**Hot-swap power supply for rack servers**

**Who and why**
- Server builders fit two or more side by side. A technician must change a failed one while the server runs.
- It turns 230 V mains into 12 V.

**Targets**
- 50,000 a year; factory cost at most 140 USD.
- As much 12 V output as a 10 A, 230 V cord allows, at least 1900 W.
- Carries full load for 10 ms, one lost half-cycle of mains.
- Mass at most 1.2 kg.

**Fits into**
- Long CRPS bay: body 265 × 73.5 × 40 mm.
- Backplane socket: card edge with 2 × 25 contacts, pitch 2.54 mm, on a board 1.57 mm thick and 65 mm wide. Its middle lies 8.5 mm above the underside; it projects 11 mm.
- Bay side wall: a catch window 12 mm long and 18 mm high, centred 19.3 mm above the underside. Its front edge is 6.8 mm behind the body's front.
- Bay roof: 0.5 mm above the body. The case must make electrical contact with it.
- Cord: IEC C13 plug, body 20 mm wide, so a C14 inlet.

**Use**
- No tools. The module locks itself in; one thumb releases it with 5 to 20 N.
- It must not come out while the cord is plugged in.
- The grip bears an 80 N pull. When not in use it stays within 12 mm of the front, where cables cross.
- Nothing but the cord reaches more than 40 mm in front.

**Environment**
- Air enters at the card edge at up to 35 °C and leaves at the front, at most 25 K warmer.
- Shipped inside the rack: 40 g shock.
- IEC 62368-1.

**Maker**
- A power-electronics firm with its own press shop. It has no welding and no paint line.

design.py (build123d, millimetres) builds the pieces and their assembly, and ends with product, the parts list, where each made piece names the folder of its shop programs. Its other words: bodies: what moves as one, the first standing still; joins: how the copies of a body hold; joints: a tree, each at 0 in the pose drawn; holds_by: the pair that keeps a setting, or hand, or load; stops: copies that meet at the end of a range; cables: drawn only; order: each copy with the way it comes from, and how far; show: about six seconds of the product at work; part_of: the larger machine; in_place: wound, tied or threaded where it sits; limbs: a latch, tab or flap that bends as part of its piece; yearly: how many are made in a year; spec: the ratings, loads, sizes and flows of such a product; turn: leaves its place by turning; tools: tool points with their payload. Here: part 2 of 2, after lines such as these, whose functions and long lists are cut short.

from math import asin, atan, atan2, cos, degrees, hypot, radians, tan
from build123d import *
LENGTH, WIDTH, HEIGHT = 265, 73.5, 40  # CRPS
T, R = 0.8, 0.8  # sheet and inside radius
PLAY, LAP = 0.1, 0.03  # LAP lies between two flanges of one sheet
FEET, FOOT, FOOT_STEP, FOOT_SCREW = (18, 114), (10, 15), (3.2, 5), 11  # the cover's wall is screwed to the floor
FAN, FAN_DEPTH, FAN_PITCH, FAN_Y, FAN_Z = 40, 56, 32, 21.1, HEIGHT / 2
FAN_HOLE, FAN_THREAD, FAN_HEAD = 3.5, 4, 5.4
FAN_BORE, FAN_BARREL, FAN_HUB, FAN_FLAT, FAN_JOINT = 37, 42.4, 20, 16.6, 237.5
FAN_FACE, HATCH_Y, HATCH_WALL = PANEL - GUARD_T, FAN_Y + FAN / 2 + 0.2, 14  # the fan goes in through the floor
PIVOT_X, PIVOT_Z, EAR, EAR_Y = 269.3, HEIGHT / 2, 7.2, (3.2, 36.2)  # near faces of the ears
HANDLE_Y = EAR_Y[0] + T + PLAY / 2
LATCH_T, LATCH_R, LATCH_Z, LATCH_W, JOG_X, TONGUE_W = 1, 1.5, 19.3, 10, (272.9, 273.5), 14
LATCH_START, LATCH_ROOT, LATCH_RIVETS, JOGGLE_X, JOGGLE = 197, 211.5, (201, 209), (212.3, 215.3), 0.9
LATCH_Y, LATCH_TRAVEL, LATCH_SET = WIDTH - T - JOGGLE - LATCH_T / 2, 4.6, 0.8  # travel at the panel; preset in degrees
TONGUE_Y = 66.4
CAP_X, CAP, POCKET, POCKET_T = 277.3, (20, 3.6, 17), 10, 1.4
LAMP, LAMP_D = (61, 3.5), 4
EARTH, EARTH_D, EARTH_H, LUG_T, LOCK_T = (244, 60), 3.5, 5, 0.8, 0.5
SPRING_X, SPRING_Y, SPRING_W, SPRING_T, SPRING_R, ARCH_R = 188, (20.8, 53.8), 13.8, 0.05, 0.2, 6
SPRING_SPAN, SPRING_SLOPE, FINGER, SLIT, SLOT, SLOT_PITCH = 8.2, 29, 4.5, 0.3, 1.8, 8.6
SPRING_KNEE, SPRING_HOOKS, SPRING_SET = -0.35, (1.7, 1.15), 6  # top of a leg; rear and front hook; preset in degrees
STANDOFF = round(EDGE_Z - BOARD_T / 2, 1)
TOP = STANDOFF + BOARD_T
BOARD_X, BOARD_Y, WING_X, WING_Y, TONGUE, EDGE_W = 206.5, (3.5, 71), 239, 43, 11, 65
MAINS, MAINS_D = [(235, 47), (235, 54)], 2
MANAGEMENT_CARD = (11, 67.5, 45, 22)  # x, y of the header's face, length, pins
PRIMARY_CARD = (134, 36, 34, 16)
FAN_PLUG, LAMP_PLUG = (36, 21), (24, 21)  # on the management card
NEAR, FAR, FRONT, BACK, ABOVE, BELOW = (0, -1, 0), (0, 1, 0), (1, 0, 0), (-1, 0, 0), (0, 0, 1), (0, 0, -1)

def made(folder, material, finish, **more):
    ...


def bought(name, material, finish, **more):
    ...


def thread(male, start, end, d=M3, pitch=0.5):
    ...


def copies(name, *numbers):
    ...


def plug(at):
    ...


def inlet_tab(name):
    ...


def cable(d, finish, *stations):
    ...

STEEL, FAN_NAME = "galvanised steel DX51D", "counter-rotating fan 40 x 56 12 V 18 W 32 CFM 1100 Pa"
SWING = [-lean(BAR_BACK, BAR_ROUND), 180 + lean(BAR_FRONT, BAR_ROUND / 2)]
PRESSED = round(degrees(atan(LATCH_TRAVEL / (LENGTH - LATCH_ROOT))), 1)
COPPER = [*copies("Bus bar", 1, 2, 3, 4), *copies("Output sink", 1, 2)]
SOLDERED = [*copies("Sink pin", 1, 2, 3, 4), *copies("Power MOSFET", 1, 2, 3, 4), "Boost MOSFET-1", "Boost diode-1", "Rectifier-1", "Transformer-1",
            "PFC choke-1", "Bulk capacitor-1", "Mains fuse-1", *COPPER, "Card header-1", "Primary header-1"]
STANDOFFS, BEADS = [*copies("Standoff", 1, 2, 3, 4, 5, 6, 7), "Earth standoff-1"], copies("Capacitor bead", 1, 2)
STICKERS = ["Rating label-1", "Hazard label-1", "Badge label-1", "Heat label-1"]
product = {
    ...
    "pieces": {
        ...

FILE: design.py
        "Rating label": made("rating_label", "PET", "#c9c8c0 plastic"),
        "Hazard label": made("hazard_label", "PET", "#f0dc14 plastic"),
        "Badge label": made("badge_label", "PET", "#3a3a38 plastic"),
        "Heat label": made("heat_label", "PET", "#f0dc14 plastic"),
        "Handle": made("handle", "PA6-GF30 V0", "black plastic"),
        "Latch": made("latch", "stainless steel 420", "stainless steel"),  # formed soft, then hardened to a spring temper

        "Latch cap": made("latch_cap", "PC-ABS V0", "#0b6e5c plastic"),
        "Liner": made("liner", "PC V0", "black plastic", flexible=True),
        "Cover liner": made("cover_liner", "PC V0", "black plastic", flexible=True),
        "Main board": made("main_board", "FR4", "green plastic"),
        "Management card": made("management_card", "FR4", "green plastic"),
        "Primary card": made("primary_card", "FR4", "green plastic"),
        "Heat sink": made("heat_sink", "aluminium 6063-T6", "aluminium"),
        "Insulating pad": made("insulating_pad", "silicone", "grey rubber"),  # filled to conduct heat, on glass cloth
        "Bus bar": made("bus_bar", "copper", "tin"),
        "Output sink": made("output_sink", "copper", "tin"),
        "Case screw": bought("countersunk screw M3 x 3, undercut head, cross recess, locking patch", "steel", "zinc steel", threads=thread(True, -0.7, -3)),
        "Fan screw": bought("countersunk thread-forming screw 4 x 6, cross recess", "steel", "zinc steel", threads=thread(True, -0.7, -6, FAN_THREAD, -1.4)),
        **{name: bought(f"pan head screw M3 x {length}, cross recess, locking patch", "steel", "zinc steel", threads=thread(True, 0, -length))
           for name, length in (("Board screw", 5), ("Device screw", 10), ("Rectifier screw", 8))},
        "Earth screw": bought("pan head screw M3.5 x 6, cross recess", "steel", "zinc steel", threads=thread(True, 0, -6, EARTH_D, 0.6)),
        "Toothed washer": bought("toothed lock washer DIN 6797 A 3.7", "spring steel", "zinc steel"),
        "Sink pin": bought("knurled solder pin 2 x 9.5 with a collar", "brass C260", "tin"),
        "Pivot rivet": bought("semi-tubular rivet 3 x 6.5, oval head", "steel", "zinc steel", set=True),
        "Wave washer": bought("wave spring washer 3.2 x 7 x 0.15, 1 high, 15 N at 0.5", "spring steel", "zinc steel"),
        "Latch rivet": bought("countersunk rivet 2.5 x 3", "steel", "zinc steel", set=True),
        "Standoff": bought("self-clinching standoff M3 x 7.7, barrel 5.35, for sheet from 0.63 mm", "steel", "zinc steel", threads=thread(False, STANDOFF, 0)),
        "Earth standoff": bought("self-clinching standoff M3.5 x 5 for sheet from 0.63 mm", "steel", "zinc steel", threads=thread(False, EARTH_H, 0, EARTH_D, 0.6)),
        "Earth lug": bought("crimp ring terminal M3.5, 1.5 mm2", "copper", "tin"),
        **{name: bought("silicone adhesive, RTV, V0", "silicone", "white rubber") for name in ("Capacitor bead", "Card bead")},
        "Fan frame": bought(FAN_NAME, "PBT-GF30 V0", "black plastic", grams=60),
        "Inlet rotor": bought(FAN_NAME, "PBT-GF30 V0", "black plastic", grams=15),
        "Outlet rotor": bought(FAN_NAME, "PBT-GF30 V0", "black plastic", grams=15),
        "Mains inlet": bought("IEC appliance inlet C14, 10 A 250 V, snap-in, solder tags, 0.8 mm panel", "PA6 V0", "black plastic", grams=11),
        "Status lamp": bought("LED lamp 3 mm, green and amber, 20 mA, in a snap-in holder", "PC V0", "green led", grams=0.5),
        "Power MOSFET": bought("MOSFET TO-247, 650 V 36 A, loss 3 W", "epoxy", "black plastic", grams=6),
        "Boost MOSFET": bought("MOSFET TO-247, 650 V 46 A, loss 11 W", "epoxy", "black plastic", grams=6),
        "Boost diode": bought("silicon carbide diode TO-247, 1200 V 20 A, loss 8 W", "epoxy", "black plastic", grams=6),
        "Rectifier": bought("bridge rectifier GBU, 800 V 25 A, loss 16 W", "epoxy", "black plastic", grams=4),
        "Transformer": bought("ferrite transformer PQ35, taped, gapped to 125 uH, 32 : 1 + 1, plate secondaries, 400 V to 12 V 180 A, loss 14 W", "ferrite", "dark grey plastic", grams=125),  # with copper windings
        "PFC choke": bought("toroidal choke 130 uH 16 A, loss 9 W", "ferrite", "copper", grams=60),
        "Bulk capacitor": bought("electrolytic capacitor 820 uF 450 V, 30 x 60, 105 C", "aluminium", "#3b2a22 plastic", grams=62),
        "Mains fuse": bought("ceramic fuse 5 x 20, time-lag, 16 A 250 V, high breaking capacity, with wires", "ceramic", "white plastic", grams=2),
        **{name: bought(f"right-angle pin header 1 x {card[3]}, pitch 2", "PBT-GF30 V0", "black plastic", grams=1)  # with brass pins
           for name, card in (("Card header", MANAGEMENT_CARD), ("Primary header", PRIMARY_CARD))},
    },
    "bodies": {"case": ["Base-1"], "handle": ["Handle-1"], "inlet rotor": ["Inlet rotor-1"], "outlet rotor": ["Outlet rotor-1"]},
    "joins": [*[[c, "Base-1", "press"] for c in STANDOFFS],  # clinched
              *[[c, "Latch-1", "stake"] for c in copies("Latch rivet", 1, 2)],
              *[[c, "Cover-1", "snap"] for c in copies("EMI spring", 1, 2)],
              *[[c, "Cover-1", "glue"] for c in (*STICKERS, "Cover liner-1")],
              ["Latch cap-1", "Latch-1", "snap"], ["Mains inlet-1", "Base-1", "snap"], ["Status lamp-1", "Base-1", "snap"],
              *[[c, "Heat sink-1", "press"] for c in copies("Sink pin", 1, 2, 3, 4)],
              *[[c, other, "glue"] for c in BEADS for other in ("Bulk capacitor-1", "Main board-1")],
              *[["Card bead-1", other, "glue"] for other in ("Management card-1", "Liner-1")], ["PFC choke-1", "Main board-1", "glue"],
              *[[c, "Main board-1", "solder"] for c in SOLDERED],
              ["Card header-1", "Management card-1", "solder"], ["Primary header-1", "Primary card-1", "solder"]],
    "joints": [
        {"name": "handle", "type": "hinge", "on": "case", "moves": "handle", "at": [PIVOT_X, HANDLE_Y, PIVOT_Z], "axis": FAR,
         "range": SWING, "holds_by": ["Handle-1", "Base-1"]},  # the wave washers draw the eyes onto the ears
        {"name": "inlet rotor", "type": "hinge", "on": "case", "moves": "inlet rotor", "at": [FAN_JOINT, FAN_Y, FAN_Z], "axis": FRONT},
        {"name": "outlet rotor", "type": "hinge", "on": "case", "moves": "outlet rotor", "at": [FAN_JOINT, FAN_Y, FAN_Z], "axis": BACK}],
    "limbs": [{"name": "latch", "of": "Latch-1", "box": [[LATCH_ROOT, TONGUE_Y - 3, 0], [CAP_X + CAP[0], WIDTH + 4, HEIGHT]],
               "at": [LATCH_ROOT, LATCH_Y, LATCH_Z], "axis": BELOW, "range": [0, PRESSED], "with": ["Latch cap-1"]}],  # it bends along its length
    "stops": [*[{"joint": "handle", "at": end, "between": ["Handle-1", "Base-1"]} for end in SWING],
              *[{"joint": "latch", "at": end, "between": ["latch", "Base-1"]} for end in (0, PRESSED)]],

    "cables": [  # the mains wires are soldered and sleeved on the inlet before it is snapped in; fan and lamp leads have reinforced insulation
        cable(2.6, "brown rubber", (inlet_tab("live"), BACK), ((228, 49, 27), BELOW), ((*MAINS[0], TOP), BELOW)),
        cable(2.6, "blue rubber", (inlet_tab("neutral"), BACK), ((239, 52, 22), ABOVE), ((235, 59, 28), FAR), ((234, 60, 20), BELOW), ((*MAINS[1], TOP), BELOW)),
        cable(2.6, "green rubber", (inlet_tab("earth"), BACK), ((239, 62, 31), ABOVE), ((241.5, 47.8, 33), BELOW), ((EARTH[0], EARTH[1] - 11, EARTH_H + 1.7), FAR)),
        cable(3.2, "black rubber", ((FAN_FACE - FAN_DEPTH, 39.5, 32), BACK), ((198, 45, 36.8), BACK), ((105, 45, 36.8), BACK), ((80, 51.5, 36.8), BACK),
              ((56, 51.5, 36), BACK), (plug(FAN_PLUG), FAR)),
        *[cable(1.1, "grey rubber", ((LENGTH - 8, LAMP[0] + d, LAMP[1]), BACK), ((252, 52 + d, 5), NEAR), ((247, 45 + d, 17), ABOVE), ((232, 43.6 + d, 34), BACK),
                ((105, 43.6 + d, 34), BACK), ((80, 51.5 + d, 33), BACK), ((50, 51.5 + d, 33), BACK), (plug(LAMP_PLUG) + Vector(d, 0, 0), FAR)) for d in (-0.7, 0.7)]],
    "order": [
        {"put": ["Base-1"]},
        {"put": STANDOFFS, "from": BELOW, "travel": 10},
        {"put": copies("Case screw", 7, 8), "from": FAR, "travel": 10},
        {"put": ["Case screw-9"], "from": BELOW, "travel": 10},
        {"put": ["Fan guard-1"], "from": BELOW, "travel": 45},
        {"put": ["Fan frame-1", "Inlet rotor-1", "Outlet rotor-1"], "from": BELOW, "travel": 45},
        {"put": copies("Fan screw", 1, 2, 3, 4), "from": FRONT, "travel": 15},
        {"put": ["Handle-1"], "from": FRONT, "travel": 15},
        {"put": copies("Wave washer", 1, 2), "from": FRONT, "travel": 15},
        {"put": copies("Pivot rivet", 1, 2), "from": NEAR, "travel": 10},
        *[{"put": [c], "from": ABOVE, "travel": 45} for c in ("Earth lug-1", "Toothed washer-1", "Earth screw-1")],
        {"put": ["Status lamp-1"], "from": FRONT, "travel": 35},
        {"put": ["Latch-1"], "path": [[0, -4, 0], [75, 0, 0]]},
        {"put": copies("Latch rivet", 1, 2), "from": FAR, "travel": 10},

        {"put": ["Liner-1"], "path": [[0, 0, STANDOFF - T / 2], [-WING_X - 5, 0, 0]]},
        {"group": "heat sink", "steps": [
            {"put": ["Heat sink-1"]},
            {"put": copies("Sink pin", 1, 2, 3, 4), "from": BELOW, "travel": 10},
            {"put": copies("Insulating pad", 1, 2, 3, 4, 5, 6, 7), "from": FAR, "travel": 10},
            {"put": [*copies("Power MOSFET", 1, 2, 3, 4), "Boost MOSFET-1", "Boost diode-1", "Rectifier-1"], "from": FAR, "travel": 10},
            {"put": [*copies("Device screw", 1, 2, 3, 4, 5, 6), "Rectifier screw-1"], "from": FAR, "travel": 15}]},
        {"group": "management card", "steps": [{"put": ["Management card-1"]}, {"put": ["Card header-1"], "from": NEAR, "travel": 15}]},
        {"group": "primary card", "steps": [{"put": ["Primary card-1"]}, {"put": ["Primary header-1"], "from": NEAR, "travel": 15}]},
        {"group": "board", "steps": [
            {"put": ["Main board-1"]},
            *[{"put": group, "from": ABOVE, "travel": 40} for group in (COPPER[:4], COPPER[4:])],  # reflowed in paste with the surface parts
            {"put": ["Transformer-1"], "from": ABOVE, "travel": 40},
            *[{"put": [f"@{g}"], "from": ABOVE, "travel": 40} for g in ("heat sink", "management card", "primary card")],
            {"put": ["PFC choke-1", "Bulk capacitor-1", "Mains fuse-1"], "from": ABOVE, "travel": 40},
            {"put": BEADS, "in_place": "poured"}]},
        {"put": ["@board"], "path": [[0, 0, 2.7], [-WING_X - 5, 0, 0]]},
        {"put": copies("Board screw", 1, 2, 3, 4, 5, 6, 7), "from": ABOVE, "travel": 45},
        {"put": ["Mains inlet-1"], "from": FRONT, "travel": 35},
        {"put": ["Card bead-1"], "in_place": "poured"},
        {"put": ["Rear grille-1"], "from": BACK, "travel": 25},
        {"put": copies("Case screw", 5, 6), "from": FAR, "travel": 10},
        {"group": "cover", "steps": [
            {"put": ["Cover-1"]},  # a spring's long rear hook goes under first, then its front one snaps in
            {"put": copies("EMI spring", 1, 2), "path": [[-1.05, 0, 0], [0, 0, 10]],
             "turn": {"at": [SPRING_X - SPRING_SPAN / 2 + SPRING_HOOKS[0], 0, HEIGHT - T], "axis": NEAR, "angle": 12}},
            {"put": ["Cover liner-1"], "from": BELOW, "travel": 20}]},
        {"put": ["@cover"], "path": [[0, -T - PLAY, 0], [0, 0, 2.2], [0, -FOOT[1], 0], [0, 0, 45]]},
        {"put": copies("Case screw", 1, 2, 3), "from": ABOVE, "travel": 10},
        {"put": ["Case screw-4"], "from": NEAR, "travel": 10},
        {"put": copies("Case screw", 10, 11), "from": BELOW, "travel": 10},
        {"put": ["Latch cap-1"], "from": FRONT, "travel": 15},
        {"put": STICKERS, "from": ABOVE, "travel": 10}],
    "show": [{"light": True, "seconds": 0.5}, {"move": {"inlet rotor": 1800, "outlet rotor": 1800}, "seconds": 2, "steady": True},
             {"light": False, "seconds": 0.3}, {"move": {"handle": 90}, "seconds": 1}, {"move": {"latch": PRESSED}, "seconds": 0.7},
             {"move": {"latch": 0}, "seconds": 0.5}, {"move": {"handle": 0}, "seconds": 1}],
    "spec": {"volts": 230, "watts": 2130, "grams": 1080,
             "mates": [["Base-1", "CRPS"], ["Mains inlet-1", "C14"], ["Fan frame-1", "fan 40"]],
             "swap": {"pull": FRONT, "grip": "Handle-1", "release": "latch", "tools": False},
             "air": {"in": BACK, "watts": 170, "rise": 20},
             "amps": dict.fromkeys(COPPER[:4], 178 / 2),  # two bars side by side for each pole
             "loads": [{"on": "Handle-1", "newtons": 100, "way": FRONT}, {"on": "Mains inlet-1", "newtons": 50, "way": FRONT}]},
}
